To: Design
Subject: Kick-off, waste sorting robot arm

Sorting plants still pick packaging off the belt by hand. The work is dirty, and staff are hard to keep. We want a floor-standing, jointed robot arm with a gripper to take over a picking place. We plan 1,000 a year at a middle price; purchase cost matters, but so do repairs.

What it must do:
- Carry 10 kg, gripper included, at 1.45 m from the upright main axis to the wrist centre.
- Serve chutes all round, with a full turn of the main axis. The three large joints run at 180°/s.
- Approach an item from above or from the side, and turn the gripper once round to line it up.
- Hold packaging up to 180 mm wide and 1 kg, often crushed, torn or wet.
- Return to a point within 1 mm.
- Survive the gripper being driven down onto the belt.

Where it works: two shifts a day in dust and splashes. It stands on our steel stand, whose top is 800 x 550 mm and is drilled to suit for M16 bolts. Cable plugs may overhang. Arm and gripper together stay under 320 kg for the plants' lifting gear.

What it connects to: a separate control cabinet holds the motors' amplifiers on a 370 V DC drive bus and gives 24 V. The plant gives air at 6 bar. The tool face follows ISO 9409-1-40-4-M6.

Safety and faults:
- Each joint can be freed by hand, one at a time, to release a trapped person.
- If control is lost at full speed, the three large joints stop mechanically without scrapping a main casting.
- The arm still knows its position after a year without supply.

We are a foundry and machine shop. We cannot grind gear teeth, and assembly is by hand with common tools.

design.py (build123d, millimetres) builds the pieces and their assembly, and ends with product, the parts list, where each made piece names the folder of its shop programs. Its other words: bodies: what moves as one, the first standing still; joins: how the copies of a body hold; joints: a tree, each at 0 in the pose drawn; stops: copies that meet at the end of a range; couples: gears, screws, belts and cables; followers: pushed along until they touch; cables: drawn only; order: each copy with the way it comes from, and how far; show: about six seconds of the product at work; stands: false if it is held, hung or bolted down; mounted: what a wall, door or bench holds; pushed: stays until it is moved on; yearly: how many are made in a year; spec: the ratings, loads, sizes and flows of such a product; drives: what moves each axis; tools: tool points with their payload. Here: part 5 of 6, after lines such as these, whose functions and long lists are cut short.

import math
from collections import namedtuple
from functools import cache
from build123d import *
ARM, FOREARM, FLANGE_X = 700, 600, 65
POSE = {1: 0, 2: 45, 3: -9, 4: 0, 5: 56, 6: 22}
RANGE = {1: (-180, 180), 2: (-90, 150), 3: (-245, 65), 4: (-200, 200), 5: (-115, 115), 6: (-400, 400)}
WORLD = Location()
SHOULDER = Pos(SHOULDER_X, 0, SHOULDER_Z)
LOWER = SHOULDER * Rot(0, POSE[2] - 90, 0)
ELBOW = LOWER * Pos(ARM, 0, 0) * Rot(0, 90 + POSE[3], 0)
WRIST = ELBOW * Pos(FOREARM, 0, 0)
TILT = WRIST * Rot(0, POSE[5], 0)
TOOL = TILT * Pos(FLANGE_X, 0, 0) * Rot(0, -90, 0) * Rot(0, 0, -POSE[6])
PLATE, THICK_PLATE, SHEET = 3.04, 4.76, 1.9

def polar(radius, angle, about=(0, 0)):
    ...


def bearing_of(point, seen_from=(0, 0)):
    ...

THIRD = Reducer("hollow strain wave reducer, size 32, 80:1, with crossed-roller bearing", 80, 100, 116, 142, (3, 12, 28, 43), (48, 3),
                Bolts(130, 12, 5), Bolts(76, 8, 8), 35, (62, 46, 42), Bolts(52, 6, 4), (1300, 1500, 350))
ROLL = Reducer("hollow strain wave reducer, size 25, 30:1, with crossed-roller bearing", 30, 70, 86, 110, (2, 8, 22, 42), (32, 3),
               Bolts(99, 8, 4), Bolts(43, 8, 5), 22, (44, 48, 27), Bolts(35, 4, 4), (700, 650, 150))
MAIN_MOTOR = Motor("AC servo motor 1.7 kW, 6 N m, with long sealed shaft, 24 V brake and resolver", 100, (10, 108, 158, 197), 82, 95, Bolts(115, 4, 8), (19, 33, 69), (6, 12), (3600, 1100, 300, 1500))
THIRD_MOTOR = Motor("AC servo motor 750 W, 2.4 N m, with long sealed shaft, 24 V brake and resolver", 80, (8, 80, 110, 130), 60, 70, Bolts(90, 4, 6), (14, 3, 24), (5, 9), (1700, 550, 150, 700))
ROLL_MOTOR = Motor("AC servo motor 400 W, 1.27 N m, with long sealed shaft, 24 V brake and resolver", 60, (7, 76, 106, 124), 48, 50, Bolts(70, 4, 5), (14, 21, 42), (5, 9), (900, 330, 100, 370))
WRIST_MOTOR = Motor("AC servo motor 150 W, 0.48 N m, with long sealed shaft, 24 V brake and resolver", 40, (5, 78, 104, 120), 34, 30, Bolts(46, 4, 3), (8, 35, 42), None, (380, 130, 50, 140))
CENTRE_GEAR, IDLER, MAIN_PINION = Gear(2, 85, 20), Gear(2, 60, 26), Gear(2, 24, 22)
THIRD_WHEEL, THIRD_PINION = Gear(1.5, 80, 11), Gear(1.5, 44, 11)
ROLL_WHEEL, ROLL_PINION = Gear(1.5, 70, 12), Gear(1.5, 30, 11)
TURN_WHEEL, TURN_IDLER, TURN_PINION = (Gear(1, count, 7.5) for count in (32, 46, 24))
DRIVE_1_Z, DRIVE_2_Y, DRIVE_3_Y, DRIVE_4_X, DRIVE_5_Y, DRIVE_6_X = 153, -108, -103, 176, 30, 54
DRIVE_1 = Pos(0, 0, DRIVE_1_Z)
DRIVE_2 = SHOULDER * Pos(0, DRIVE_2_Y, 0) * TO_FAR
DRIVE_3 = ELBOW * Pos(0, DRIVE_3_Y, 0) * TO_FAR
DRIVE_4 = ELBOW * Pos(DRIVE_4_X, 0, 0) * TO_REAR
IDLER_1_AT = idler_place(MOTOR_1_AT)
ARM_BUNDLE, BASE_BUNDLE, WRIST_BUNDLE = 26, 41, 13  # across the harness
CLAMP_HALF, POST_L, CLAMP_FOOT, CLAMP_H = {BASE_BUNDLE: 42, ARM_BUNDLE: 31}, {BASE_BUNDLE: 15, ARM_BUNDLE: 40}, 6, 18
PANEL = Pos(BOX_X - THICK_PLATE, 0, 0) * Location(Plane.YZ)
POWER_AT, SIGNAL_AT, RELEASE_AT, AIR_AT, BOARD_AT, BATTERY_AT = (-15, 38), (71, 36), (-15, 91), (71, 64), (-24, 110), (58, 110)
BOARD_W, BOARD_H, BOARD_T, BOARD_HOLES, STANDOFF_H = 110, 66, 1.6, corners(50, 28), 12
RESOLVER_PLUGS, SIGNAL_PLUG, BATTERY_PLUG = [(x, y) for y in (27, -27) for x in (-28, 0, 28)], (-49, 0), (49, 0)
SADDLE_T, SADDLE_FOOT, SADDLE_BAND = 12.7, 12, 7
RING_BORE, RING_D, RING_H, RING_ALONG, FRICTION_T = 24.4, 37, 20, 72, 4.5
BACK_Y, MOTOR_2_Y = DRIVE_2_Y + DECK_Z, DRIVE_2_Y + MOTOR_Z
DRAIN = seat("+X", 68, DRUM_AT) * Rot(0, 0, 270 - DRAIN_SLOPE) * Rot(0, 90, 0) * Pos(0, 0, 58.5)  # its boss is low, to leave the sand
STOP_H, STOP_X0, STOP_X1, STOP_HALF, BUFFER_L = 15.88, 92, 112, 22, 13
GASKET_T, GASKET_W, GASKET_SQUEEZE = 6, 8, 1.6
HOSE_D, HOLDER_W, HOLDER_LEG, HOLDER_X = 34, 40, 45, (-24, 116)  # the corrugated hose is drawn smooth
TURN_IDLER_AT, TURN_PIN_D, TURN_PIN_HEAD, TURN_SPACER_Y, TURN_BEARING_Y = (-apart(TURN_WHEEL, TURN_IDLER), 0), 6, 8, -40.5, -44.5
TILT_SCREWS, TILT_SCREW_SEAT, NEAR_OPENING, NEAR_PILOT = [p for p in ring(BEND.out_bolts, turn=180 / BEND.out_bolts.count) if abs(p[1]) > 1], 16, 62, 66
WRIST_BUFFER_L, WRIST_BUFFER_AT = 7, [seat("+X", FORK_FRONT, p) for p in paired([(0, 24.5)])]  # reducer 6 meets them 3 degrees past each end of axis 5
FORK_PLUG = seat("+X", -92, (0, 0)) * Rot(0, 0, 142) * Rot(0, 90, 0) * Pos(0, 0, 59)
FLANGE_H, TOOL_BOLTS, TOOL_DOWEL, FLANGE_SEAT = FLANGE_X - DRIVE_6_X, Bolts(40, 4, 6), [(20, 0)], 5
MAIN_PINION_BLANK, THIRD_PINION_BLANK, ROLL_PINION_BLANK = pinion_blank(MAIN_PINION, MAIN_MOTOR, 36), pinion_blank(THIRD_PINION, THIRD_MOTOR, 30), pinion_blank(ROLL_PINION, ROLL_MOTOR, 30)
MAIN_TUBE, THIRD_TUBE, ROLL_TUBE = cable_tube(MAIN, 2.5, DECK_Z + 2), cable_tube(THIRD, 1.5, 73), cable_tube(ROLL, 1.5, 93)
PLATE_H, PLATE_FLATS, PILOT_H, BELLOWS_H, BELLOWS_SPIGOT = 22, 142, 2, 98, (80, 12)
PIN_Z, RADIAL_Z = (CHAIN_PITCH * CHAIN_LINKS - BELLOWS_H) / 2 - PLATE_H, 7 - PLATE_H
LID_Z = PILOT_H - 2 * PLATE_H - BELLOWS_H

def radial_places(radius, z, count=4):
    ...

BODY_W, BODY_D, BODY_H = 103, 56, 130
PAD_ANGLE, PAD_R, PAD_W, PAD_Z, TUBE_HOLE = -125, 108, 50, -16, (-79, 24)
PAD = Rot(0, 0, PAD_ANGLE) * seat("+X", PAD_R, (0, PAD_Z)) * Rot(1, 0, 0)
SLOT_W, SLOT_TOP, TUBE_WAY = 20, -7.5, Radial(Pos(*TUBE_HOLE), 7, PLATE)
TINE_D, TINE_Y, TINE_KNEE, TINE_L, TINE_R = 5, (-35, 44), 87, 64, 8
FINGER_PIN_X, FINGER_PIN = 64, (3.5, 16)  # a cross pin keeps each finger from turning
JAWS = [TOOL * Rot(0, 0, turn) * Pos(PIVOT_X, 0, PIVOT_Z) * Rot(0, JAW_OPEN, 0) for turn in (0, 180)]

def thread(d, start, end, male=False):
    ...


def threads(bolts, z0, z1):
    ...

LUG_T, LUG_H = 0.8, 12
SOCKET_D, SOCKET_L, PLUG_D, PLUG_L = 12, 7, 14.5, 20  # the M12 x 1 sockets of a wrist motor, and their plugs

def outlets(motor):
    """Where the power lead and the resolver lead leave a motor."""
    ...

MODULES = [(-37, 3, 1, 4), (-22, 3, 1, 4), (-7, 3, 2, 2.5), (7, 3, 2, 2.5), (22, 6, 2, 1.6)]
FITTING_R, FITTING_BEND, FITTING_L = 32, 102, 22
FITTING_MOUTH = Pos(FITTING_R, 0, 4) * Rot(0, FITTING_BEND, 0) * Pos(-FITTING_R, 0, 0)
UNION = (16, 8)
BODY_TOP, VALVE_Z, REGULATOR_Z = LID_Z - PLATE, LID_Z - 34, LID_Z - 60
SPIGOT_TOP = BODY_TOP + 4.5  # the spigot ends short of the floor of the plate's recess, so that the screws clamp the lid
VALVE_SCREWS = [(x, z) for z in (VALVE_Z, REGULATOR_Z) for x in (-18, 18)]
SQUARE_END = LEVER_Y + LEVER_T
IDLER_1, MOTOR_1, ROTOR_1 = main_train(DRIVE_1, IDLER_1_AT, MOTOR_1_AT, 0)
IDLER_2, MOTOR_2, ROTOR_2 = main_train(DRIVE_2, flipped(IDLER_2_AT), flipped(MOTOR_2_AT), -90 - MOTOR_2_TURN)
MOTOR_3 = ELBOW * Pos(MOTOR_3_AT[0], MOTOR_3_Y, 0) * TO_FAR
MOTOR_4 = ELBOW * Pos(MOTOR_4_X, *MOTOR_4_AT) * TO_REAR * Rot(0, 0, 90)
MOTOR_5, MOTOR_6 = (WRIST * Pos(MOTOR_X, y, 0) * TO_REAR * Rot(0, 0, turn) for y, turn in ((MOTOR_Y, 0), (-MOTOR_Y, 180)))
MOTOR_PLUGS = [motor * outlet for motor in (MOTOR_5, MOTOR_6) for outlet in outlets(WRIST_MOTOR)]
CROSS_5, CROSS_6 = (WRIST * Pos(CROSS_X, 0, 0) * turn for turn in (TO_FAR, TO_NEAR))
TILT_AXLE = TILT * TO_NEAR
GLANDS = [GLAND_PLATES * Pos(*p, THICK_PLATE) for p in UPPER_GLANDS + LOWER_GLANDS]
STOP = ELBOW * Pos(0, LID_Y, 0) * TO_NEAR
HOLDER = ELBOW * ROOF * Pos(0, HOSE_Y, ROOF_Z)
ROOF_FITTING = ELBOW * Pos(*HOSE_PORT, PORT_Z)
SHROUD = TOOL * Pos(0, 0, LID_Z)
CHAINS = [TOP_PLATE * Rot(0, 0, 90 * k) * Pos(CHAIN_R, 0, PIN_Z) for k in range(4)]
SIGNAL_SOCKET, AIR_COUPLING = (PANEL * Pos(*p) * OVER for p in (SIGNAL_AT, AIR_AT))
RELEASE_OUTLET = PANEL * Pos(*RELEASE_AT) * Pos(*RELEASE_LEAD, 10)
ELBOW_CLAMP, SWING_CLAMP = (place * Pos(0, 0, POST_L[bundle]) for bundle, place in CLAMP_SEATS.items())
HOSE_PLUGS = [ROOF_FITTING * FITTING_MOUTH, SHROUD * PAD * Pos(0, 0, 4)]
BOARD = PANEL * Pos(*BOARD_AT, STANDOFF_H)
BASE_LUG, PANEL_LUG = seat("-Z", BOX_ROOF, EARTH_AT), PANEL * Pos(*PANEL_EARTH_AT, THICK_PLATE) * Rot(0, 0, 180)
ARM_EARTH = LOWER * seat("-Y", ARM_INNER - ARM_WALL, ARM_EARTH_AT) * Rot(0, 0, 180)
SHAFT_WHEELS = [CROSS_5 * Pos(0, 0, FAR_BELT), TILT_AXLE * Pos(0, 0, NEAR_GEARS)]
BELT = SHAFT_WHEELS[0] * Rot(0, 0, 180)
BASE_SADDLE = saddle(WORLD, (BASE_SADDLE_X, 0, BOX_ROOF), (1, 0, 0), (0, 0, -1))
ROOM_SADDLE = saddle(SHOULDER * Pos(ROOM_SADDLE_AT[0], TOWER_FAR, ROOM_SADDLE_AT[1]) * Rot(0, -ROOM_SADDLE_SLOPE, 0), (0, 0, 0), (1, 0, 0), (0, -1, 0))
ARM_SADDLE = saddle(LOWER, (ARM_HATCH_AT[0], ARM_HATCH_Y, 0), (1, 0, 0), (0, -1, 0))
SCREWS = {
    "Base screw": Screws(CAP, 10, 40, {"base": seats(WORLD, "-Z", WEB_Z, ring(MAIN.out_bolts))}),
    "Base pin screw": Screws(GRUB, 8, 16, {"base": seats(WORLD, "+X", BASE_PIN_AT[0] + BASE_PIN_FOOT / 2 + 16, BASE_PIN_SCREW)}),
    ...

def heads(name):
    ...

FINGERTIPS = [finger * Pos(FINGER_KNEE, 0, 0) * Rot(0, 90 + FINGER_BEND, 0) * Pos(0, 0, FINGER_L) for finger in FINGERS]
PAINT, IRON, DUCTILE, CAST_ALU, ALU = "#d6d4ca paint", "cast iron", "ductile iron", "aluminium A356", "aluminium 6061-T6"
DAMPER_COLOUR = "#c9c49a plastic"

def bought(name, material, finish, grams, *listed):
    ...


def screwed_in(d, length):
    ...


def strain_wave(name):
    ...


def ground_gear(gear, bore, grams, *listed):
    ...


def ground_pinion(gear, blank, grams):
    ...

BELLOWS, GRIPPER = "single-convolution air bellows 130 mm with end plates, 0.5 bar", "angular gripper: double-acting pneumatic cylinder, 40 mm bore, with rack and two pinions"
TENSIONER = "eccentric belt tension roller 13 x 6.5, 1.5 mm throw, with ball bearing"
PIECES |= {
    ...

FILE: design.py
    "Wrist plug": bought("grease plug M8 with bonded seal", "steel", PAINT, 7, screwed_in(8, 7)),
    "Power gland": {"bought": "GLAND M16", "finish": "chrome"}, "Signal gland": {"bought": "GLAND M12", "finish": "chrome"},
    "Dowel": {"bought": "ISO2338 8x16"}, "Tool dowel": {"bought": "ISO2338 6x10"},
    "Diamond dowel": bought("diamond locating pin 8 x 16, hardened, shank m6, head f7", "steel", "steel", 5),
    "Carrier dowel": bought("diamond locating pin 12 x 24, hardened, shank m6, head f7", "steel", "steel", 17),
    "Finger pin": bought("spring pin ISO 8752 {} x {}".format(*FINGER_PIN), "stainless steel", "stainless steel", 0.6),
    "Finger sleeve": bought("rubber end cap for 8 mm rod, 45 long", "rubber NBR", "#8d8d88 plastic", 3),
    "Jaw pad": bought("self-adhesive rubber pad 25 x 50 x 2", "rubber NBR", "black rubber", 3),
    "Holder nut": {"bought": "ISO10511 M4"}, "Tine nut": {"bought": "ISO4035 M5"}, "Chain nut": {"bought": "ISO4035 M5"}, "Earth nut": {"bought": "ISO4032 M6"},
    **{name: bought(f"slot nut M{d} for 20 mm profile", "steel", "zinc steel", 2, thread(d, (0, 0, 0), (0, 0, 3.8))) for name, d in (("Slot nut", 4), ("Tine slot nut", TINE_D))},
    "Harness clamp": bought(f"hinged cable clamp with latch and rubber liner, for {ARM_BUNDLE} mm", "PA6", "black plastic", 16),
    "Swing clamp": bought(f"hinged cable clamp with latch and rubber liner, for {BASE_BUNDLE} mm", "PA6", "black plastic", 26),
    **{name: bought(f"hexagon spacer M4 x {length}, male and female", "steel", "zinc steel", round(length / 3), screwed_in(4, 6), thread(4, (0, 0, length), (0, 0, length - 10)))
       for name, length in (("Clamp post", POST_L[ARM_BUNDLE]), ("Swing clamp post", POST_L[BASE_BUNDLE]))},
    **{f"{name} tube liner": bought(f"cable bush with rounded mouth, for a {tube.inside[0][0]:g} mm bore", "PA6", "white plastic", grams)
       for name, tube, grams in (("Main", MAIN_TUBE, 17), ("Elbow", THIRD_TUBE, 4), ("Roll", ROLL_TUBE, 6))},
    "Coil film": bought("self-adhesive polyamide slide film, 0.25 thick", "PA6", "white plastic", 6),
    "Motor plug": bought("keyed plug M12 x 1 with union nut, crimp contacts and bend relief, 630 V 6 A", "PA6", "black plastic", 9, thread(SOCKET_D, (0, 0, 0), (0, 0, SOCKET_L + 0.5)) | {"pitch": 1}),
    "Hood gasket": bought(f"self-adhesive closed-cell EPDM foam sealing strip {GASKET_W} x {GASKET_T}", "foam", "black rubber", 5),
    "Centre gear": ground_gear(CENTRE_GEAR, "bored and drilled for a size 100 hollow reducer", 1900),
    "Idler": ground_gear(IDLER, "bored for two 6004 bearings", 2020),
    "Main pinion": ground_pinion(MAIN_PINION, MAIN_PINION_BLANK, 330),
    "Elbow wheel": ground_gear(THIRD_WHEEL, f"{THIRD.hub[2]} mm bore and bolt holes", 560),
    "Elbow pinion": ground_pinion(THIRD_PINION, THIRD_PINION_BLANK, 320),
    "Roll wheel": ground_gear(ROLL_WHEEL, f"{ROLL.hub[2]} mm bore and bolt holes", 480),
    "Roll pinion": ground_pinion(ROLL_PINION, ROLL_PINION_BLANK, 160),
    "Wrist pinion": ground_gear(TURN_PINION, "8 mm D bore", 23),
    "Wrist idler": ground_gear(TURN_IDLER, "bored for a 686 bearing", 89),
    "Wrist wheel": ground_gear(TURN_WHEEL, "8 mm D bore", 44),
    "Wrist idler spacer": bought("spacer sleeve 6.1 x 7.6 x 4", "steel", "steel", 0.5),
    "Idler ring": bought("spacer ring 20.2 x 26 x 2, ground", "steel", "steel", 3),
    "Mesh shim": bought("shim ring 6.1 x 8.5, 0.5 nominal", "steel", "steel", 0.1),

    **{name: bought("toothed earth ring terminal M6, angled", "copper", "zinc steel", 2) for name in ("Base earth lug", "Arm earth lug")},
    "Panel earth lug": bought("toothed earth ring terminal M4, angled", "copper", "zinc steel", 1),
    "Damper bush": bought("flanged spacer bush 6.2 x 9 x 3.5", "steel", "zinc steel", 1.5),
    "Standoff": {"bought": f"STANDOFF M3x{STANDOFF_H}"},
    "Holder sleeve": bought("spacer sleeve 4.3 x 6.5 x 36.2", "steel", "blackened steel", 5),
    "Small grommet": bought("grommet for a 7 mm hole", "rubber EPDM", "black rubber", 0.5),
    "Large grommet": bought(f"open grommet for a {SLOT_W} mm slot", "rubber EPDM", "black rubber", 1),
    **{name: bought("large washer ISO 7093 M5", "steel", "zinc steel", 1.5) for name in ("Pivot washer", "Tine washer")},
    "Pulley washer": bought("washer 3.2 x 12 x 1", "steel", "zinc steel", 0.8),
    "Pulley spacer": bought("spacer sleeve 8.1 x 10.4 x 10", "steel", "steel", 2.6),
    "Tensioner post": bought("spacer sleeve 3.2 x 8 x 9.5", "steel", "zinc steel", 3),
    "Tensioner hub": bought(TENSIONER, "steel", "steel", 3.5), "Tensioner roller": bought(TENSIONER, "steel", "steel", 4),
    "Mitre gear": bought("mitre gear, module 1, 20 teeth, hardened, 8 mm D bore", "steel", "steel", 9),
    "Small pulley": bought("timing pulley HTD 3M, 21 teeth, one flange, 8 mm D bore", "aluminium", "aluminium", 5),
    "Large pulley": bought("timing pulley HTD 3M, 28 teeth, one flange, 8 mm D bore", "aluminium", "aluminium", 10),
    "Belt": bought("timing belt HTD 222-3M-6", "rubber CR", "black rubber", 4),
    "Buffer": bought(f"polyurethane buffer, {BUFFER_L} high, with barbed 6 mm stud", "TPU", DAMPER_COLOUR, 5),
    "Wrist buffer": bought(f"polyurethane buffer, {WRIST_BUFFER_L} high, with barbed 6 mm stud", "TPU", DAMPER_COLOUR, 3),
    "Buffer ring": bought(f"polyurethane buffer ring {RING_BORE} x {RING_D} x {RING_H}", "TPU", DAMPER_COLOUR, 14),
    "Friction washer": bought(f"polyurethane washer {RING_BORE} x {RING_D} x {FRICTION_T}", "TPU", DAMPER_COLOUR, 3),
    "Power socket": bought("keyed modular power socket, size 24B, 500 V, with earth: 6 poles 40 A, 12 poles 16 A, 12 poles 10 A", "aluminium", "grey paint", 380),
    "Signal socket": bought("keyed signal socket, 12 poles, 24 V, M20", "brass", "chrome", 45, screwed_in(20, 14)),
    "Brake release buttons": bought("push-button station with six shrouded momentary buttons, 24 V 2 A each, IP65", "PC", "black plastic", 140),
    "Air coupling": bought("bulkhead air coupling for 6 mm tube, M12", "brass", "brass", 20, screwed_in(12, 14)),
    "Battery": bought("back-up battery pack 7.2 V 2.6 Ah, primary, with fuse and plug", "ABS", "blue plastic", 60),
    "Roof fitting": bought("angled keyed socket for 6 mm air tube and 2 poles, M20", "PA6", "black plastic", 30, screwed_in(20, 8),
                           thread(UNION[0], FITTING_MOUTH.position, (FITTING_MOUTH * Pos(0, 0, UNION[1])).position, male=True)),
    "Shroud fitting": bought("straight keyed socket for 6 mm air tube and 2 poles, M20", "PA6", "black plastic", 15, screwed_in(20, 9), thread(UNION[0], (0, 0, 4), (0, 0, 4 + UNION[1]), male=True)),
    "Hose plug": bought("keyed plug for 6 mm air tube and 2 poles, with union nut and swivel for 34 mm hose", "PA6", "black plastic", 15, thread(UNION[0], (0, 0, 0), (0, 0, UNION[1] + 0.6))),
    "Fitting nut": bought("lock nut M20 x 1.5", "brass", "chrome", 6, thread(20, (0, 0, 0), (0, 0, 4))),
    "Bellows": bought(BELLOWS, "rubber NR", "black rubber", 180),
    "Bellows end": bought(BELLOWS, "aluminium", "aluminium", 220, *(thread(5, place.position, (place * Pos(0, 0, -12)).position) for place in radial_places(BELLOWS_SPIGOT[0] / 2, RADIAL_Z + PLATE_H))),
    "Chain": bought("roller chain 10B, 7 links", "steel", "blackened steel", 100),
    "Gripper body": bought(GRIPPER, "aluminium", "#77756c paint", 1300, *threads(TOOL_BOLTS, SPIGOT_TOP, SPIGOT_TOP - 12), *(thread(3, (x, BODY_D / 2, z), (x, BODY_D / 2 - 7, z)) for x, z in VALVE_SCREWS)),
    "Jaw shaft": bought(GRIPPER, "steel", "steel", 160, *(thread(5, (0, way * (SQUARE_END - 0.2), 0), (0, way * (SQUARE_END - 13), 0)) for way in (1, -1))),
    "Gripper piston": bought(GRIPPER, "steel", "steel", 300),
    "Valve": bought("5/2 solenoid valve 24 V 1 W, flanged to the gripper's ports, with through supply port", "aluminium", "aluminium", 70),
    "Regulator": bought("miniature relieving air regulator, preset to 0.5 bar", "aluminium", "aluminium", 35),
}


def copies(name, *numbers):
    return [f"{name}-{k}" for k in numbers or (1,)]


def firsts(*names):
    return [f"{name}-1" for name in names]


def every(name, count):
    return copies(name, *range(1, count + 1))


def dowels(*joints):
    return copies("Dowel", *joints) + copies("Diamond dowel", *joints)


def stator(name, k=1):
    return [f"{name} {part}-{k}" for part in ("motor", "brake", "resolver")]


def both_rings(name, k=1):
    return [f"{name} inner-{k}", f"{name} outer-{k}"]


def jaw_copies(k):
    pairs = ("Jaw lever", "Pivot washer", "Finger", "Finger sleeve", "Finger pin", "Tine", "Tine slot nut", "Tine washer", "Tine nut", "Slot nut")
    return [f"{name}-{k}" for name in ("Jaw shaft", "Jaw bar", "Jaw rail", "Jaw pad")] + [c for name in pairs for c in copies(name, 2 * k - 1, 2 * k)]


WRIST_BUNGS = copies("Bung", *range(15, 21))
BODIES = {
    "base": firsts("Base", "Bottom plate", "Connector plate", "Power socket", "Signal socket", "Brake release buttons", "Air coupling", "Measurement board", "Battery", "Main reducer carrier", "Main cable tube")
    + firsts("Base stop pin", "Base saddle", "Base earth lug", "Earth nut", "Panel earth lug") + every("Standoff", 4) + every("Bung", 8) + every("Carrier dowel", 2) + every("Main tube liner", 2),
    "swing": firsts("Swing", "Shoulder case", "Shoulder cover", "Cable room cover", "Upper gland plate", "Lower gland plate", "Cable guard")
    + firsts("Short idler pin", "Short spacer", "Long idler pin", "Long spacer", "Shoulder seal")
    + firsts("Shoulder damper", "Damper bush", "Arm saddle") + [c for name in ("Oil drain plug", "Main O-ring", "Motor O-ring") for c in every(name, 2)]
    + [c for name in ("Power gland", "Signal gland", "Oil plug", "Main reducer case", "Main tube seal") for c in every(name, 2)]
    + dowels(1, 2) + every("Idler bearing inner", 4) + stator("Main", 1) + stator("Main", 2)
    + every("Idler ring", 2) + every("Stop pin", 3) + every("Buffer ring", 2) + every("Swing clamp post", 2) + firsts("Friction washer", "Swing clamp"),
    "stop dog": ["Stop dog-1"],
    "lower arm": ["Lower arm-1", "Main reducer carrier-2", "Main cable tube-2", "End cap-1", "End cap-2", "Elbow reducer output-1", "Elbow cable tube-1", "Arm saddle-2"]
    + firsts("Arm hatch", "Shoulder wear sleeve", "Elbow wear sleeve") + copies("Carrier dowel", 3, 4) + copies("Bung", 9, 10, 11, 12) + every("Elbow tube liner", 2)
    + copies("Main tube liner", 3, 4) + ["Arm earth lug-1", "Earth nut-2"],
    "elbow": firsts("Elbow housing", "Elbow cover", "Elbow hood", "Elbow seal", "Stop block", "Drain plug", "Elbow reducer case", "Elbow tube seal", "Hose holder", "Roof fitting")
    + firsts("Nose", "Roll reducer case", "Roll tube seal", "Nose bearing outer", "Nose seal")
    + ["End cap-3", "Elbow O-ring-1", "Roll O-ring-1"] + every("Buffer", 2) + every("Holder nut", 3) + every("Holder sleeve", 3) + stator("Elbow") + stator("Roll")
    + firsts("Harness clamp", "Hood gasket", "Hose plug") + every("Clamp post", 2) + dowels(3, 4) + copies("Bung", 13, 14) + every("Elbow oil plug", 3),
    "forearm": firsts("Forearm tube", "Roll reducer output", "Roll cable tube", "Nose bearing inner", "Wrist fork", "Wrist plug", "Wrist cover", "Belt cover", "Gear sleeve", "Bend reducer case", "Support bearing outer")
    + every("Small bearing outer", 2) + every("Cross bearing outer", 2) + firsts("Belt", "Tensioner hub", "Tensioner post") + stator("Wrist", 1) + stator("Wrist", 2)
    + firsts("Nose wear sleeve", "Wrist seal", "Sleeve O-ring", "Coil film", "Wrist idler pin", "Wrist idler spacer") + ["Small bearing inner-3"]
    + every("Roll tube liner", 2) + every("Wrist buffer", 2) + every("Motor plug", 4) + WRIST_BUNGS,
    "tilt": firsts("Tilt housing", "Bend reducer output", "Trunnion", "Support bearing inner", "Turn reducer case") + every("Tilt bearing outer", 2),
    # The bellows holds the chains taut with 475 N and gives only in a crash; it counts as one body with the tool
    "tool": firsts("Tool flange", "Turn reducer output", "Tool dowel", "Bellows", "Shroud lid", "Small grommet", "Large grommet", "Shroud", "Shroud fitting", "Fitting nut", "Gripper body", "Valve", "Regulator")
    + every("Bellows plate", 2) + every("Bellows end", 2) + every("Chain", 4) + every("Chain nut", 8) + ["Hose plug-2"],
    "piston": ["Gripper piston-1"],
    "right jaw": jaw_copies(1),
    "left jaw": jaw_copies(2),
    **{f"input {k}": [f"Main reducer input-{k}", f"Centre gear-{k}"] for k in (1, 2)},
    **{f"idler {k}": [f"Idler-{k}", *copies("Idler bearing outer", 2 * k - 1, 2 * k)] for k in (1, 2)},
    **{f"rotor {k}": [f"Main rotor-{k}", f"Main pinion-{k}"] for k in (1, 2)},
    "input 3": firsts("Elbow wave generator", "Elbow wheel"),
    "rotor 3": firsts("Elbow rotor", "Elbow pinion"),
    "input 4": firsts("Roll wave generator", "Roll wheel"),
    "rotor 4": firsts("Roll rotor", "Roll pinion"),
    "input 5": firsts("Bend wave generator", "Small pulley"),
    "cross shaft 5": firsts("Long cross shaft", "Large pulley", "Pulley spacer", "Pulley washer", "Small bearing inner", "Cross bearing inner", "Mesh shim") + ["Mitre gear-2"],
    "rotor 5": ["Wrist rotor-1", "Mitre gear-1"],
    "input 6": ["Turn wave generator-1", "Mitre gear-6"],
    "tilt shaft": ["Tilt shaft-1", "Mitre gear-5", "Wrist wheel-1", "Pulley washer-2", *every("Tilt bearing inner", 2)],
    "cross shaft 6": ["Short cross shaft-1", "Wrist pinion-1", "Small bearing inner-2", "Cross bearing inner-2", "Mitre gear-4", "Mesh shim-2"],
    "rotor 6": ["Wrist rotor-2", "Mitre gear-3"],
    "roller 5": ["Tensioner roller-1"],
    "idler 6": ["Wrist idler-1", "Small bearing outer-3"],
}
for name, some in SCREWS.items():
    for k, body in enumerate([body for body, places in some.places.items() for _ in places], 1):
        BODIES[body].append(f"{name}-{k}")

PRESSED = {
    "Base-1": every("Bung", 8) + every("Carrier dowel", 2), "Connector plate-1": every("Standoff", 4),
    "Swing-1": ["Short idler pin-1", "Main tube seal-1", *dowels(1), *every("Stop pin", 3)],
    "Shoulder case-1": ["Long idler pin-1", "Main tube seal-2", *dowels(2)],
    "Shoulder cover-1": ["Shoulder seal-1"],
    "Idler-1": copies("Idler bearing outer", 1, 2), "Idler-2": copies("Idler bearing outer", 3, 4),
    "Main reducer carrier-1": ["Main cable tube-1"], "Main reducer carrier-2": ["Main cable tube-2"],
    "Elbow reducer output-1": ["Elbow cable tube-1"], "Roll reducer output-1": ["Roll cable tube-1"],
    "Main cable tube-1": every("Main tube liner", 2), "Main cable tube-2": copies("Main tube liner", 3, 4),
    "Elbow cable tube-1": every("Elbow tube liner", 2), "Roll cable tube-1": every("Roll tube liner", 2),
    "Lower arm-1": copies("End cap", 1, 2) + firsts("Shoulder wear sleeve", "Elbow wear sleeve") + copies("Carrier dowel", 3, 4) + copies("Bung", 9, 10, 11, 12),
    "Elbow housing-1": ["End cap-3", "Elbow tube seal-1", "Roll tube seal-1"] + dowels(3, 4) + copies("Bung", 13, 14),
    "Elbow cover-1": ["Elbow seal-1"], "Stop block-1": every("Buffer", 2),
    "Nose-1": firsts("Nose bearing outer", "Nose seal"), "Forearm tube-1": firsts("Nose bearing inner", "Nose wear sleeve"),
    "Wrist fork-1": firsts("Support bearing outer", "Wrist seal", "Wrist idler pin") + every("Wrist buffer", 2) + WRIST_BUNGS, "Wrist idler-1": ["Small bearing outer-3"],
    "Long cross shaft-1": firsts("Small bearing inner", "Cross bearing inner"), "Short cross shaft-1": ["Small bearing inner-2", "Cross bearing inner-2"], "Tilt shaft-1": every("Tilt bearing inner", 2),
    "Tool flange-1": ["Tool dowel-1"],
    **{f"Jaw bar-{k}": copies("Finger pin", 2 * k - 1, 2 * k) for k in (1, 2)},
    **{f"Finger-{k}": [f"Finger sleeve-{k}"] for k in range(1, 5)},
}
# The mitre gears, the wrist's pinion and the small pulley are driven by a flat; retaining compound keeps them and the small bearings' outer rings in place
BONDED = {
    "Long cross shaft-1": ["Mitre gear-2"], "Short cross shaft-1": ["Mitre gear-4", "Wrist pinion-1"], "Tilt shaft-1": ["Mitre gear-5"],
    "Wrist rotor-1": ["Mitre gear-1"], "Wrist rotor-2": ["Mitre gear-3"], "Turn wave generator-1": ["Mitre gear-6"], "Bend wave generator-1": ["Small pulley-1"],
    "Gear sleeve-1": every("Small bearing outer", 2) + every("Cross bearing outer", 2), "Trunnion-1": every("Tilt bearing outer", 2),
    "Jaw bar-1": ["Jaw pad-1"], "Jaw bar-2": ["Jaw pad-2"], "Elbow housing-1": ["Hood gasket-1"], "Forearm tube-1": ["Coil film-1"], "Shroud lid-1": ["Large grommet-1"],
}
CRIMPED = {"Bellows-1": every("Bellows end", 2)}


def spot(frame, point=(0, 0, 0)):
    return [round(v, 4) for v in (frame * Pos(*point)).position]


def along(frame, way=(0, 0, 1)):
    return [round(v, 6) for v in (frame * Pos(*way)).position - frame.position]


def hinge(name, on, moves, frame, way=(0, 0, 1), z=0, **more):
    return {"name": name, "type": "hinge", "on": on, "moves": moves, "at": spot(frame, (0, 0, z)), "axis": along(frame, way), **more}


def axis(k, on, moves, frame, way=(0, 0, 1)):
    return hinge(f"axis {k}", on, moves, frame, way, z=10, range=[end - POSE[k] for end in RANGE[k]])


def spinning(name, on, frame, z):
    return hinge(name, on, name, frame, z=z)


def couple(follows, drive, ratio, follower, driver, **more):
    return {"follows": follows, "drive": drive, "ratio": ratio, "between": [follower, driver], **more}


def geared(follows, drive, gear, mate, follower, driver):
    return couple(follows, drive, -mate.teeth / gear.teeth, follower, driver)


def drive(k, name, copy, rated, peak, speed, **more):
    return {"joint": f"axis {k}", "by": [f"{name} motor-{copy}", f"{name} rotor-{copy}"], "rated": rated, "peak": peak, "speed": speed, "brake": True, **more}


# ---------------------------------------------------------------- order of assembly
UP, DOWN, AHEAD, BEHIND, FAR, NEAR = (0, 0, 1), (0, 0, -1), (1, 0, 0), (-1, 0, 0), (0, 1, 0), (0, -1, 0)


def put(names, frame=None, way=UP, travel=30):
    names = [names] if isinstance(names, str) else names
    return [{"put": names, **({"from": along(frame, way), "travel": travel} if frame else {})}]


def fasten(name, *numbers):
    """Screws that come from one side go in together."""
    places, steps = heads(name), {}
    for k in numbers or range(1, len(places) + 1):
        steps.setdefault(tuple(along(places[k - 1])), []).append(f"{name}-{k}")
    return [{"put": names, "from": list(way), "travel": SCREWS[name].length + 2} for way, names in steps.items()]


def group(name, *steps):
    return [{"group": name, "steps": [step for some in steps for step in some]}]


def fit(name, frame, way, travel, *steps):
    return group(name, *steps) + put("@" + name, frame, way, travel)


def motor_unit(k, name, copy, frame, pinion, travel=90):
    return fit(f"motor {k}", frame, UP, travel, put([*stator(name, copy), f"{name} rotor-{copy}"]), put(pinion, frame, DOWN, 45), fasten("Pinion screw", k) if k < 5 else [])


def main_reducer(k, frame):
    return (put([f"Main reducer {part}-{k}" for part in ("case", "carrier", "input")]) + lined_tube("Main", frame, 135, k)
            + put(f"Centre gear-{k}", frame, UP, 55) + fasten("Centre gear screw", *range(6 * k - 5, 6 * k + 1)))


def idler_unit(k, frame):
    return group(f"idler {k}", put(f"Idler-{k}"), put(both_rings("Idler bearing", 2 * k - 1), frame, DOWN, 15), put(f"Idler ring-{k}", frame, UP, 15),
                 put(both_rings("Idler bearing", 2 * k), frame, UP, 15))


def cross_unit(k, frame, shaft, last):
    return fit(f"cross shaft {k + 4}", frame, UP, 45, put(shaft), put(f"Mitre gear-{2 * k}", frame, DOWN, 16), put(f"Mesh shim-{k}", frame, DOWN, 8),
               put(both_rings("Small bearing", k), frame, DOWN, 8), put(both_rings("Cross bearing", k), frame, UP, 28), put(last, frame, UP, 20))


def shaft_wheel(k, copy):
    return put(copy, SHAFT_WHEELS[k - 1], UP, 18) + put(f"Pulley washer-{k}", SHAFT_WHEELS[k - 1], UP, 10) + fasten("Pulley screw", k)


def jaw_unit(k, jaw):
    two = (2 * k - 1, 2 * k)
    rail = fit(f"rail {k}", jaw, UP, 10, put(f"Jaw rail-{k}"), *(put([f"Slot nut-{n}", f"Tine slot nut-{n}"], jaw, way, 60) for n, way in zip(two, (NEAR, FAR))),
               put(copies("Tine", *two), jaw, AHEAD, 30), put(copies("Tine washer", *two), jaw, BEHIND, 8), put(copies("Tine nut", *two), jaw, BEHIND, 8))
    return (put(f"Jaw lever-{two[0]}", jaw, FAR, 10)
            + fit(f"comb {k}", jaw, NEAR, 20, put(f"Jaw bar-{k}"), put(copies("Finger", *two), jaw, AHEAD, 45), put(copies("Finger pin", *two), jaw, DOWN, 18),
                  put(copies("Finger sleeve", *two), FINGERTIPS[2 * k - 1], UP, 48), rail, fasten("Rail screw", *two), put(f"Jaw pad-{k}", jaw, DOWN, 5))
            + put(f"Jaw lever-{two[1]}", jaw, NEAR, 10) + fasten("Lever screw", *range(4 * k - 3, 4 * k + 1))
            + put(f"Pivot washer-{two[0]}", jaw, FAR, 5) + put(f"Pivot washer-{two[1]}", jaw, NEAR, 5) + fasten("Pivot screw", *two))


def lined_tube(name, frame, travel, k=1):
    return fit(f"{name.lower()} tube {k}", frame, DOWN, travel, put(f"{name} cable tube-{k}"),
               put(f"{name} tube liner-{2 * k - 1}", frame, DOWN, 66), put(f"{name} tube liner-{2 * k}", frame, UP, 66))


SHOULDER_STEPS = fit(
    "shoulder", WORLD, UP, 45,
    put("Shoulder case-1"), put("Main tube seal-2", DRIVE_2, UP, 15), put("Long idler pin-1", DRIVE_2, UP, 120), put(dowels(2), DRIVE_2, DOWN, 15),
    idler_unit(2, DRIVE_2), put("@idler 2", DRIVE_2, DOWN, 100), put("Long spacer-1", DRIVE_2, DOWN, 70),
    fit("shoulder cover", DRIVE_2, DOWN, 120, put("Shoulder cover-1"), put("Shoulder seal-1", DRIVE_2, DOWN, 12), put("Main O-ring-2", DRIVE_2, UP, 6),
        fit("reducer 2", DRIVE_2, UP, 35, main_reducer(2, DRIVE_2)), fasten("Cover ring screw")),
    fasten("Cover screw"), put("Oil drain plug-2", WORLD, NEAR, 25), put("Shoulder damper-1", WORLD, NEAR, 12), put("Damper bush-1", WORLD, NEAR, 6), fasten("Damper screw"), fasten("Blanking screw"))
STOP_STEPS = (fit("dog", WORLD, DOWN, 25, put("Stop pin-1"), put("Stop dog-1", WORLD, UP, 42), put("Friction washer-1", WORLD, UP, 28))
              + [step for k in (1, 2) for step in fit(f"buffer {k}", WORLD, DOWN, 25, put(f"Stop pin-{k + 1}"), put(f"Buffer ring-{k}", WORLD, UP, 42))])
SWING_STEPS = fit(
    "swing", WORLD, UP, 60,
    put("Swing-1"), STOP_STEPS, put("Short spacer-1", WORLD, UP, 60), idler_unit(1, DRIVE_1), [{"put": ["@idler 1"], "path": [[-IDLER_1_AT[0], -IDLER_1_AT[1], 0], [0, 0, -70]]}],
    put("Short idler pin-1", WORLD, UP, 70), put(["Main tube seal-1", *dowels(1)], WORLD, UP, 15),
    put(every("Swing clamp post", 2), WORLD, UP, 10), put("Swing clamp-1", WORLD, UP, 10), fasten("Clamp screw", 3, 4), SHOULDER_STEPS, fasten("Shoulder screw"),
    put(["Oil drain plug-1", "Main O-ring-1"], WORLD, DOWN, 18), fit("reducer 1", WORLD, DOWN, 90, main_reducer(1, DRIVE_1)), fasten("Swing ring screw"))
PANEL_STEPS = fit(
    "connector panel", PANEL, DOWN, 30,
    put("Connector plate-1"), put(every("Standoff", 4), PANEL, DOWN, 15), put(firsts("Signal socket", "Air coupling"), PANEL, DOWN, 25),
    put(firsts("Power socket", "Brake release buttons"), PANEL, DOWN, 25), fasten("Socket screw"),
    put(firsts("Measurement board", "Battery", "Panel earth lug"), PANEL, UP, 20), fasten("Board screw"), fasten("Battery screw"), fasten("Panel earth screw"))
NOSE_STEPS = fit(
    "forearm", ELBOW, AHEAD, 95,
    put("Nose-1"), put(both_rings("Nose bearing"), ELBOW, AHEAD, 22), put("Nose seal-1", ELBOW, AHEAD, 12), put("Roll O-ring-1", DRIVE_4, UP, 10),
    put(firsts(*strain_wave("Roll")), DRIVE_4, UP, 20), fasten("Roll ring screw"), lined_tube("Roll", DRIVE_4, 245),
    fit("forearm tube", ELBOW, AHEAD, 150, put("Forearm tube-1"), put("Nose wear sleeve-1", ELBOW, BEHIND, 145), put("Coil film-1", ELBOW, AHEAD, 265)),
    fasten("Forearm screw"), put("Roll wheel-1", DRIVE_4, UP, 50), fasten("Roll wheel screw"))
ELBOW_STEPS = fit(
    "elbow", ELBOW, FAR, 30,
    put("Elbow housing-1"), put("Elbow tube seal-1", ELBOW, NEAR, 60), put("Roll tube seal-1", ELBOW, AHEAD, 85), put(dowels(3), ELBOW, NEAR, 15),
    fit("elbow cover", ELBOW, NEAR, 70, put("Elbow cover-1"), put("Elbow O-ring-1", DRIVE_3, UP, 6), put(firsts(*strain_wave("Elbow")), DRIVE_3, UP, 25), fasten("Elbow ring screw"),
        lined_tube("Elbow", DRIVE_3, 90), put("Elbow wheel-1", DRIVE_3, UP, 30), fasten("Elbow wheel screw"), put("Elbow seal-1", ELBOW, NEAR, 12)),
    fasten("Elbow cover screw"), put(copies("Elbow oil plug", 1, 2), ELBOW, NEAR, 20), put("Elbow oil plug-3", ELBOW, FAR, 15),
    fit("stop", STOP, UP, 20, put("Stop block-1"), put("Buffer-1", STOP, FAR, 10), put("Buffer-2", STOP, NEAR, 10)), fasten("Stop screw"),
    put(dowels(4), ELBOW, AHEAD, 15), NOSE_STEPS, fasten("Nose screw"),
    [{"put": names, "path": [along(ELBOW, (0, y, 0)), along(ELBOW, (-220, 0, 0))]} for names, y in ((every("Clamp post", 2), 10), (["Harness clamp-1"], 5), (copies("Clamp screw", 1, 2), 27))],
    put(copies("Bung", 13, 14), ELBOW, FAR, 12),
    motor_unit(3, "Elbow", 1, MOTOR_3, "Elbow pinion-1", 180), fasten("Motor 3 screw"),
    motor_unit(4, "Roll", 1, MOTOR_4, "Roll pinion-1", 320), fasten("Motor 4 screw"), put("Drain plug-1", ELBOW * DRAIN, UP, 15))  # motor 4's screws take a 300 mm key
WRIST_STEPS = fit(
    "wrist", WRIST, AHEAD, 150,
    put("Wrist fork-1"), put(every("Wrist buffer", 2), WRIST, AHEAD, 115), put("Wrist seal-1", WRIST, NEAR, 30), put(both_rings("Support bearing"), WRIST, NEAR, 25), put("Tilt housing-1", WRIST, AHEAD, 100),
    put(firsts(*strain_wave("Bend")), WRIST, FAR, 35), fasten("Bend ring screw"), put(every("Tilt screw", len(TILT_SCREWS)), WRIST, NEAR, 90), put(WRIST_BUNGS, WRIST, NEAR, 30),
    put("Wrist idler spacer-1", WRIST, NEAR, 20), group("idler 6", put("Wrist idler-1"), put(both_rings("Small bearing", 3), WRIST, NEAR, 10)),
    [{"put": ["@idler 6"], "path": [along(WRIST, move) for move in ((0, -1.8, 0), (-TURN_IDLER_AT[0], 0, 0), (0, -20, 0))]}], put("Wrist idler pin-1", WRIST, NEAR, 26),
    fit("trunnion", TILT_AXLE, UP, 55, put("Trunnion-1"), put("Tilt shaft-1", TILT_AXLE, UP, 40), put(both_rings("Tilt bearing", 1), TILT_AXLE, DOWN, 16), put(both_rings("Tilt bearing", 2), TILT_AXLE, UP, 16),
        put("Mitre gear-5", TILT_AXLE, DOWN, 10)),
    put("Trunnion screw-1", TILT, BEHIND, 35),
    fit("reducer 6", TILT, AHEAD, 40, put(firsts(*strain_wave("Turn"))), put("Mitre gear-6", TILT, BEHIND, 10)), fasten("Turn ring screw"), put("Tool flange-1", TILT, AHEAD, 10), fasten("Flange screw"),
    fit("gear sleeve", WRIST, FAR, 115, put("Gear sleeve-1"), put("Sleeve O-ring-1", WRIST, NEAR, 80),
        cross_unit(1, CROSS_5, "Long cross shaft-1", "Pulley spacer-1"), cross_unit(2, CROSS_6, "Short cross shaft-1", "Wrist pinion-1")),
    fasten("Sleeve screw"), put(firsts("Small pulley", "Tensioner post"), WRIST, FAR, 25), put("Belt-1", WRIST, FAR, 15), shaft_wheel(1, "Large pulley-1"),
    [{"put": firsts("Tensioner hub", "Tensioner roller"), "path": [along(BELT, move) for move in ((0, 0, 1.2), (0.5, 1.8, 0), (0, 0, 18))]}], fasten("Far tensioner screw"), shaft_wheel(2, "Wrist wheel-1"),
    motor_unit(5, "Wrist", 1, MOTOR_5, "Mitre gear-1"), motor_unit(6, "Wrist", 2, MOTOR_6, "Mitre gear-3"), fasten("Wrist motor screw"),
    put("Wrist cover-1", WRIST, NEAR, 10), fasten("Wrist cover screw"), put("Belt cover-1", WRIST, FAR, 10), fasten("Belt cover screw"), put("Wrist plug-1", WRIST * FORK_PLUG, UP, 12),
    put(every("Motor plug", 4), WRIST, BEHIND, 10))  # the coiled leads are drawn out of the tube, and plugged in before the wrist goes home
GRIPPER_STEPS = fit(
    "gripper", TOOL, DOWN, 20,
    put(["Gripper body-1", "Gripper piston-1", *every("Jaw shaft", 2)]),
    put(firsts("Valve", "Regulator"), TOOL, FAR, 10), fasten("Valve screw"),
    fit("lid", TOOL, UP, 30, put("Shroud lid-1"), put("Small grommet-1", TOOL, UP, 8), put("Large grommet-1", TOOL, DOWN, 22)),
    put("Bellows plate-2", TOOL, UP, 10), fasten("Gripper screw"),
    fit("shroud", TOOL, DOWN, 140, put("Shroud-1"), put("Shroud fitting-1", SHROUD * PAD, UP, 10), put("Fitting nut-1", SHROUD * PAD, DOWN, 8)), fasten("Shroud screw"),
    put(["Bellows-1", *every("Bellows end", 2)], TOOL, UP, 20), fasten("Bellows screw", 5, 6, 7, 8), jaw_unit(1, JAWS[0]), jaw_unit(2, JAWS[1]))
ORDER = (
    put("Base-1") + put(every("Bung", 8) + every("Carrier dowel", 2), WORLD, UP, 60) + put("Base stop pin-1", WORLD, UP, 95) + fasten("Base pin screw")
    + SWING_STEPS + fasten("Base screw") + put("Motor O-ring-1", WORLD, UP, 10) + put("Motor O-ring-2", WORLD, FAR, 10)
    + motor_unit(1, "Main", 1, MOTOR_1, "Main pinion-1") + fasten("Motor 1 screw") + motor_unit(2, "Main", 2, MOTOR_2, "Main pinion-2") + fasten("Motor 2 screw")
    + put(firsts("Upper gland plate", "Lower gland plate"), WORLD, NEAR, 20) + fasten("Gland plate screw") + put(every("Power gland", 2) + every("Signal gland", 2), WORLD, NEAR, 12)
    + put("Cable guard-1", WORLD, NEAR, 20) + fasten("Guard screw") + put("Oil plug-1", WORLD, UP, 15) + put("Oil plug-2", WORLD, NEAR, 15)
    + fit("lower arm", WORLD, NEAR, 30, put("Lower arm-1"), put(firsts("Shoulder wear sleeve", "Elbow wear sleeve") + copies("Carrier dowel", 3, 4) + copies("Bung", 9, 10, 11, 12), WORLD, FAR, 15))
    + fasten("Arm screw") + ELBOW_STEPS + fasten("Elbow screw") + WRIST_STEPS
    + [{"put": copies("Wrist screw", *two), "path": [along(WRIST, (22, 0, 0)), along(WRIST, (0, 0, z))]} for two, z in (((1, 3), 40), ((2, 4), -40))]
    + fasten("Arm earth screw") + [{"put": [copy], "path": [along(LOWER, move) for move in ((0, -10, 0), (76, 0, 0), (0, 40, 0))]} for copy in ("Arm earth lug-1", "Earth nut-2")]
    + fit("arm hatch", WORLD, FAR, 40, put("Arm hatch-1"), put("Arm saddle-2", WORLD, NEAR, 10), fasten("Arm saddle screw"))
    + fasten("Arm hatch screw") + fasten("Boss screw") + put("Base saddle-1", WORLD, BEHIND, 150) + fasten("Base saddle screw")
    + fasten("Base earth screw") + [{"put": [copy], "path": [[0, 0, -12], [-60, 0, 0]]} for copy in firsts("Base earth lug", "Earth nut")]
    + PANEL_STEPS + fasten("Connector plate screw") + put("Bottom plate-1", WORLD, DOWN, 12) + fasten("Bottom plate screw")
    + fit("room cover", WORLD, FAR, 40, put("Cable room cover-1"), put("Arm saddle-1", WORLD, NEAR, 10), fasten("Room cover screw", 9, 10))
    + fasten("Room cover screw", *range(1, 9)) + put(copies("End cap", 1, 2), WORLD, NEAR, 15) + put("End cap-3", WORLD, FAR, 15)
    + put("Hood gasket-1", ELBOW, BEHIND, 60) + put("Elbow hood-1", ELBOW, BEHIND, 60) + fasten("Hood screw") + put("Roof fitting-1", ELBOW, UP, 15) + put("Hose plug-1", HOSE_PLUGS[0], UP, 10)
    + put("Hose holder-1", HOLDER, UP, 10) + fasten("Holder screw") + put(every("Holder sleeve", 3), HOLDER, UP, 12) + fasten("Holder bolt") + put(every("Holder nut", 3), HOLDER, FAR, 8)
    + put("Tool dowel-1", TOOL, DOWN, 10) + put("Bellows plate-1", TOOL, DOWN, 10) + fasten("Tool screw") + GRIPPER_STEPS + fasten("Bellows screw", 1, 2, 3, 4)
    + [step for k, chain in enumerate(CHAINS, 1) for step in put(f"Chain-{k}", chain, AHEAD, 20) + fasten("Chain screw", 2 * k - 1, 2 * k)
       + put(copies("Chain nut", 2 * k - 1, 2 * k), chain, NEAR, 6)] + put("Hose plug-2", HOSE_PLUGS[1], UP, 10))


# ---------------------------------------------------------------- cables
def point(body, frame, at=(0, 0, 0), way=UP):
    return [body, spot(frame, at), along(frame, tuple(Vector(way).normalized()))]


def into(body, place):
    return point(body, place, way=DOWN)


def lane(run, radius, angle, first=0):
    """One cable's points in a bundle that follows a run without twisting. Its angle holds at the run's point `first`."""
    sides = {first: Plane((0, 0, 0), z_dir=run[first][2]).from_local_coords(polar(radius, angle))}
    for k in [*range(first + 1, len(run)), *range(first - 1, -1, -1)]:
        last = k - 1 if k > first else k + 1
        before, heading = Vector(run[last][2]), Vector(run[k][2])
        sides[k] = sides[last] - (before + heading) * (sides[last].dot(heading) / (1 + before.dot(heading)))
    return [[body, [round(v, 2) for v in Vector(at) + sides[k]], way] for k, (body, at, way) in enumerate(run)]


def strand(run, radius, angle):
    """A lane of the harness, by its angle in the clamp on the swing."""
    return lane(run, radius, angle, len(TO_SWING) - 1)


def cable(d, finish, *runs):
    return {"d": d, "finish": finish, "through": [stop for run in runs for stop in run]}


def route(body, frame, *stops):
    return [point(body, frame, at, way) for at, way in stops]


def power_pin(k):
    module = MODULES[k if k < 2 else 1 + k // 2]
    return [point("base", PANEL, (POWER_AT[0] + module[0], POWER_AT[1] + (0 if k < 2 else 7 - 14 * (k % 2)), 22))]


def board_plug(at):
    return [point("base", BOARD, (*at, BOARD_T))]


def panel_back(place, x=0):
    return [point("base", place, (x, 0, -14), DOWN)]


def clamped(body, place, bundle=ARM_BUNDLE):
    return route(body, place, *(((0, bundle / 2, z), UP) for z in (-2, SADDLE_T + 2)))


def gripped(body, place):
    return route(body, place, *(((0, 0, z), UP) for z in (CLAMP_FOOT - 1, CLAMP_H + 1)))


# The wrist's four leads are heat-set side by side into a left-hand coil, which takes the turn of axis 4 in the forearm's neck.
# It has room to widen inside the film as it unwinds, and room between its leads as it winds up
COIL_R, COIL_PITCH, COIL_TURNS = 23, 26, 3.25
COIL_X, COIL_PHASE = 226, 165  # where the first lead's full turns begin
COIL_FLARE, WRIST_LANE = (0.6, 29), 3.7  # the turns and added length in which it opens from the bundle, and the bundle's radius


def traced(path, start, end, steps):
    """A lead's points along a path in the forearm."""
    stations = [start + (end - start) * n / steps for n in range(steps + 1)]
    return route("forearm", ELBOW, *((path(s), path(s + 0.001) - path(s)) for s in stations))


def coil(k, plug):
    """The points of lead k, from the cable tube of axis 4 through the coil to its plug."""
    def wound(turns):
        flare = max(-turns / COIL_FLARE[0], 0)
        radius = COIL_R - (COIL_R - WRIST_LANE) * math.sin(flare * math.pi / 2) ** 2
        return Vector(COIL_X + COIL_PITCH * turns - COIL_FLARE[1] * flare ** 2, *polar(radius, phase - 360 * turns))

    def tail(part):
        return wound(COIL_TURNS + rest * part * (2 - part)) + (mouth - wound(COIL_TURNS + rest)) * part ** 2

    entry = plug * Pos(0, 0, PLUG_L)
    phase, mouth = COIL_PHASE + 90 * k, (ELBOW.inverse() * entry).position
    rest = ((phase - bearing_of((mouth.Y, mouth.Z))) / 360 - COIL_TURNS) % 1
    return traced(wound, -COIL_FLARE[0], 0, 12) + traced(wound, 0, COIL_TURNS, 26)[1:] + traced(tail, 0.25, 0.5, 1) + [into("forearm", entry)]


BASE_LOOP = [((-175, 0, 92), (1, 0, -0.6)), ((-92, -42, 50), (0.62, -0.75, -0.25)), ((0, -92, 42), AHEAD), ((92, 0, 42), FAR), ((10, 86, 42), BEHIND), ((-46, 36, 62), (0.1, -0.85, 0.5)), ((0, 0, 138), UP)]

TO_SWING = clamped("base", BASE_SADDLE, BASE_BUNDLE) + route("base", WORLD, *BASE_LOOP) + gripped("swing", SWING_CLAMP)
TO_ARM = (TO_SWING + route("swing", SHOULDER, ((-132, 32, -122), (0.45, 0.6, 0.66))) + clamped("swing", ROOM_SADDLE)
          + route("swing", SHOULDER, ((-32, 64, -26), (0.76, -0.15, 0.63)), ((0, BACK_Y + 6, 0), NEAR))
          + route("lower arm", LOWER, ((0, -138, 0), NEAR), ((44, -182, 0), AHEAD)))
TO_ELBOW = (TO_ARM + route("lower arm", LOWER, ((296, -153, 0), (1, 0.35, 0))) + clamped("lower arm", ARM_SADDLE)
            + route("lower arm", LOWER, ((404, -153, 0), (1, -0.35, 0)), ((ARM - 38, -168, 0), AHEAD), ((ARM, -130, 0), FAR)) + gripped("elbow", ELBOW_CLAMP))
TO_WRIST = TO_ELBOW + route("elbow", ELBOW, ((22, 50, 0), AHEAD), ((46, 25, 0), NEAR), ((71, 0, 0), AHEAD)) + route("forearm", ELBOW, ((DRIVE_4_X, 0, 0), AHEAD))
# The hose stands off the near side of the wrist in a loop, which it winds round the forearm as axes 4 and 6 turn
HOSE = (route("elbow", ROOF_FITTING * FITTING_MOUTH, ((0, 0, 10), UP), ((0, 0, FITTING_L), UP))
        + route("elbow", HOLDER, *(((x, 0, SHEET + HOSE_D / 2 + 0.3), AHEAD) for x in HOLDER_X))
        + route("elbow", ELBOW, ((215, 41, 97), (1, -0.03, 0.05)), ((320, 33, 111), (1, -0.14, 0.13)), ((393, 9, 115), (0.88, -0.46, -0.05)))
        + route("forearm", ELBOW, ((481, -100, 78), (0.25, -0.85, -0.47)), ((482, -261, -16), (0.09, -0.67, -0.74)), ((482, -306, -108), (-0.1, -0.14, -0.98)))
        + route("tool", SHROUD, ((-115, -252, 26), (0.11, 0.89, -0.45)))
        + route("tool", SHROUD * PAD, ((0, 0, 32), DOWN), ((0, 0, 14), DOWN)))
TO_ROOF = route("elbow", ELBOW, ((-24, 48, 18), (-0.75, -0.05, 0.65)), ((-72, 30, 58), (-0.9, 0, 0.4))) + route("elbow", ROOF_FITTING, ((0, 0, -8), UP))
TO_VALVE = route("tool", SHROUD * PAD, ((0, 0, -9), DOWN), ((0, 0, -16), DOWN)) + route("tool", SHROUD, ((-64, -36, -20), (-0.45, 0.9, -0.1)), ((-74, 2, -26), (-0.05, 1, -0.15)))
LEADS = [outlets(motor) for motor in (MAIN_MOTOR, THIRD_MOTOR, ROLL_MOTOR, WRIST_MOTOR)]
GREY, BLACK, BLUE, EARTH = "#c9c7bd plastic", "black rubber", "#1f49b5 plastic", "#8fb52a plastic"
PORT_Y, VALVE_LANE = BODY_D / 2 + 7.5, 135


def gland(k, inside=17):
    return route("swing", GLANDS[k], ((0, 0, -inside), UP), ((0, 0, 25), UP))


def round_the_tower(z, out):
    return route("swing", WORLD, ((-48, -126 - out, z - 2), (-0.95, -0.05, -0.3)), ((-102, -100 - out, z - 4), (-0.65, 0.75, 0.1)), ((-131, -20, z), FAR),
                 ((-122, 84, z), (0.4, 0.9, 0)), ((-60, 108 + out, z - 8), (1, 0, -0.2)))


def motor_entry(body, place, straight=0):
    return ([point(body, place, (0, 0, straight), DOWN)] if straight else []) + [into(body, place)]


# Supply, from the controller's cabinet through the two sockets; its stop button and contactors cut the drive bus and drop the brakes.
#   Drive bus, 370 V DC: one amplifier for each motor. Peak 22 A for motors 1 and 2 (7 mm cables, 1.5 mm2),
#     12 A for motor 3, 7 A for motor 4 (6 mm, 0.75 mm2) and 4 A for motors 5 and 6 (5 mm, 0.5 mm2).
#     The power socket has 40 A poles for motors 1 and 2 and 16 A poles for the others.
#   Brakes, 24 V 3 A in all: two cores in each motor's power cable, two poles of the socket, and a contact of its own in the cabinet.
#     Six shrouded buttons on the base release them by hand, one axis each, with the signal socket's 24 V, which a back-up battery by the cabinet keeps up.
#   Measurement board, 24 V 0.15 A and RS-485, from the signal socket: it excites and reads the six resolvers, one screened cable of three pairs each.
#   Battery, 7.2 V 2.6 Ah: keeps the board's turn counters while the supply is off, at 0.16 mA for a year and a half.
#   Earth: from the power socket to the base, the connector plate and the lower arm, and a core in each motor's power cable.
#   Gripper valve, 24 V 1 W, from an output of the controller; air, 6 bar, from the coupling. Both run through the arm to the roof's socket, and on in the hose.
#   The valve's through port feeds the regulator, which keeps the bellows at 0.5 bar. The air runs in tubes and bought units only.
# The harness is of greased robot cable that bears 360 degrees of twist a metre each way, and is clamped untwisted at the middle of each range.
#   Axis 1: 180 degrees over 0.92 m, from the base's saddle round a loop in the base to the swing's clamp.
#   Axis 2: 120 degrees over 0.66 m between two saddles. Axis 3: 155 degrees over 0.52 m, from the arm's saddle to the elbow's clamp.
#   Axis 4: 200 degrees over 0.81 m, from the elbow's clamp, loose through the cable tube and round the coil, to the plugs on the wrist's motors.
#     The coil also stretches by 250, so that the wrist is drawn off and unplugged by hand. The plugs' shells go on after the leads are threaded.
CABLES = [
    cable(7, GREY, power_pin(0), strand(TO_SWING, 16.5, 200), gland(0), route("swing", WORLD, ((-92, -128, 376), BEHIND), ((-138, -88, 402), (-0.4, 0.8, 0.4))), motor_entry("swing", MOTOR_1 * LEADS[0][0])),
    cable(5, GREY, board_plug(RESOLVER_PLUGS[0]), strand(TO_SWING, 16.5, 235), gland(1),
          route("swing", WORLD, ((-62, -138, 388), (-1, 0, 0.2)), ((-134, -92, 450), (-0.3, 0.5, 0.8))), motor_entry("swing", MOTOR_1 * LEADS[0][1])),
    cable(7, GREY, power_pin(1), strand(TO_SWING, 16.5, 275), route("swing", WORLD, ((-13, -33, 331), (-0.65, -0.75, -0.05))), gland(2, 8), round_the_tower(306, 0), motor_entry("swing", MOTOR_2 * LEADS[0][0], 40)),
    cable(5, GREY, board_plug(RESOLVER_PLUGS[1]), strand(TO_SWING, 16.5, 310), route("swing", WORLD, ((8, -31, 327), (-0.2, -1, 0))), gland(3), round_the_tower(314, 8), motor_entry("swing", MOTOR_2 * LEADS[0][1], 40)),
    cable(3, EARTH, route("base", PANEL, ((POWER_AT[0] - 51, POWER_AT[1] + 5, 22), UP)), strand(TO_ARM, 9.8, 10), route("lower arm", LOWER, ((190, -176, -17), (1, 0.15, -0.05))), [into("lower arm", ARM_EARTH * Pos(12, 0, LUG_H))]),
    cable(6, GREY, power_pin(2), strand(TO_ELBOW, 9.8, 310), route("elbow", ELBOW, ((5, 51, 26), (-0.1, 0.3, 0.9)), ((-24, 55, 52), (-1, 0.2, -0.1))), motor_entry("elbow", MOTOR_3 * LEADS[1][0])),
    cable(5, GREY, board_plug(RESOLVER_PLUGS[2]), strand(TO_ELBOW, 9.8, 268),
          route("elbow", ELBOW, ((-14, 46, 28), (-0.7, 0, 0.7)), ((-90, 62, 48), FAR), ((-68, 87, 39), (1, 0, -0.2))), motor_entry("elbow", MOTOR_3 * LEADS[1][1])),
    cable(6, GREY, power_pin(3), strand(TO_ELBOW, 9.8, 68), motor_entry("elbow", MOTOR_4 * LEADS[2][0], 32)),
    cable(5, GREY, board_plug(RESOLVER_PLUGS[3]), strand(TO_ELBOW, 9.8, 110), route("elbow", ELBOW, ((-11, 45, -24), (-0.6, 0.1, -0.8))), motor_entry("elbow", MOTOR_4 * LEADS[2][1])),
    *(cable(5, GREY, start, strand(TO_WRIST, WRIST_LANE, 225 + 90 * k), coil(k, MOTOR_PLUGS[plug]))
      for k, (start, plug) in enumerate([(board_plug(RESOLVER_PLUGS[4]), 1), (power_pin(4), 0), (board_plug(RESOLVER_PLUGS[5]), 3), (power_pin(5), 2)])),
    cable(6, BLUE, panel_back(AIR_COUPLING), strand(TO_ELBOW, 9.8, 226), lane(TO_ROOF, 2.6, 0)),
    cable(4, GREY, panel_back(SIGNAL_SOCKET, 5), strand(TO_ELBOW, 9.8, 184), lane(TO_ROOF, 3, 180)),
    cable(6, BLUE, lane(HOSE, 2.6, 0)),
    cable(4, GREY, lane(HOSE, 3, 180)),
    cable(6, BLUE, lane(TO_VALVE, 2.6, VALVE_LANE), route("tool", SHROUD, ((-56, 54, -24), (0.75, 0.66, 0)), ((-16, 68, -30), (1, 0, -0.2)), ((6, BODY_D / 2 + 15, -34), NEAR))),
    cable(4, GREY, lane(TO_VALVE, 3, VALVE_LANE + 180), route("tool", SHROUD, ((-52, PORT_Y, VALVE_Z - LID_Z), AHEAD))),
    cable(HOSE_D, BLACK, HOSE),
    cable(4, BLUE, route("tool", TOOL, ((24, PORT_Y, VALVE_Z), AHEAD), ((37, PORT_Y, (VALVE_Z + REGULATOR_Z) / 2), DOWN), ((24, PORT_Y, REGULATOR_Z), BEHIND))),
    cable(4, BLUE, route("tool", SHROUD, ((-24, PORT_Y, REGULATOR_Z - LID_Z), BEHIND), ((-68, 36, -44), (-0.6, -0.15, 0.8)), ((*TUBE_HOLE, -PLATE), UP),
                         ((-100, 34, 34), (-0.3, 0.1, 1)), ((-88, 32, 52), (0.9, -0.3, -0.1)), ((-66, 24, 30), (0.7, -0.25, -0.65)), ((-45, 16.5, PLATE_H + 3), (0.94, -0.34, 0)))),
    cable(5, GREY, panel_back(SIGNAL_SOCKET), route("base", PANEL, ((0, 78, 56), (-0.89, 0.46, 0))), [into("base", BOARD * Pos(*SIGNAL_PLUG, BOARD_T))]),
    *(cable(1.6, colour, route("base", PANEL * Pos(*BATTERY_AT), ((0, y, THICK_PLATE + 17), UP), ((-16, y, 40), BEHIND)), [into("base", BOARD * Pos(0, y) * Pos(*BATTERY_PLUG, BOARD_T))])
      for colour, y in (("red plastic", 1), ("black plastic", -1))),
    cable(3, "red plastic", panel_back(SIGNAL_SOCKET, -5), route("base", PANEL, ((28, 54, 42), (-0.9, 0.4, 0))), [into("base", RELEASE_OUTLET * Pos(-3, 0))]),
    cable(4, GREY, [point("base", RELEASE_OUTLET * Pos(2.5, 0))], route("base", PANEL, ((-4, 56, 40), (0.5, -0.85, 0.1)), ((POWER_AT[0] + MODULES[-1][0], POWER_AT[1], 22), DOWN))),
    cable(3, EARTH, route("base", PANEL, ((POWER_AT[0] - 51, POWER_AT[1], 22), UP)), [into("base", BASE_LUG * Pos(12, 0, LUG_H))]),
    cable(3, EARTH, route("base", PANEL, ((POWER_AT[0] + 51, POWER_AT[1], 22), UP), ((POWER_AT[0] + 51, 52, 35), FAR)), [into("base", PANEL_LUG * Pos(8, 0, LUG_H))]),
]

product = {
    "name": "Waste sorting robot arm",
    "yearly": 1000,
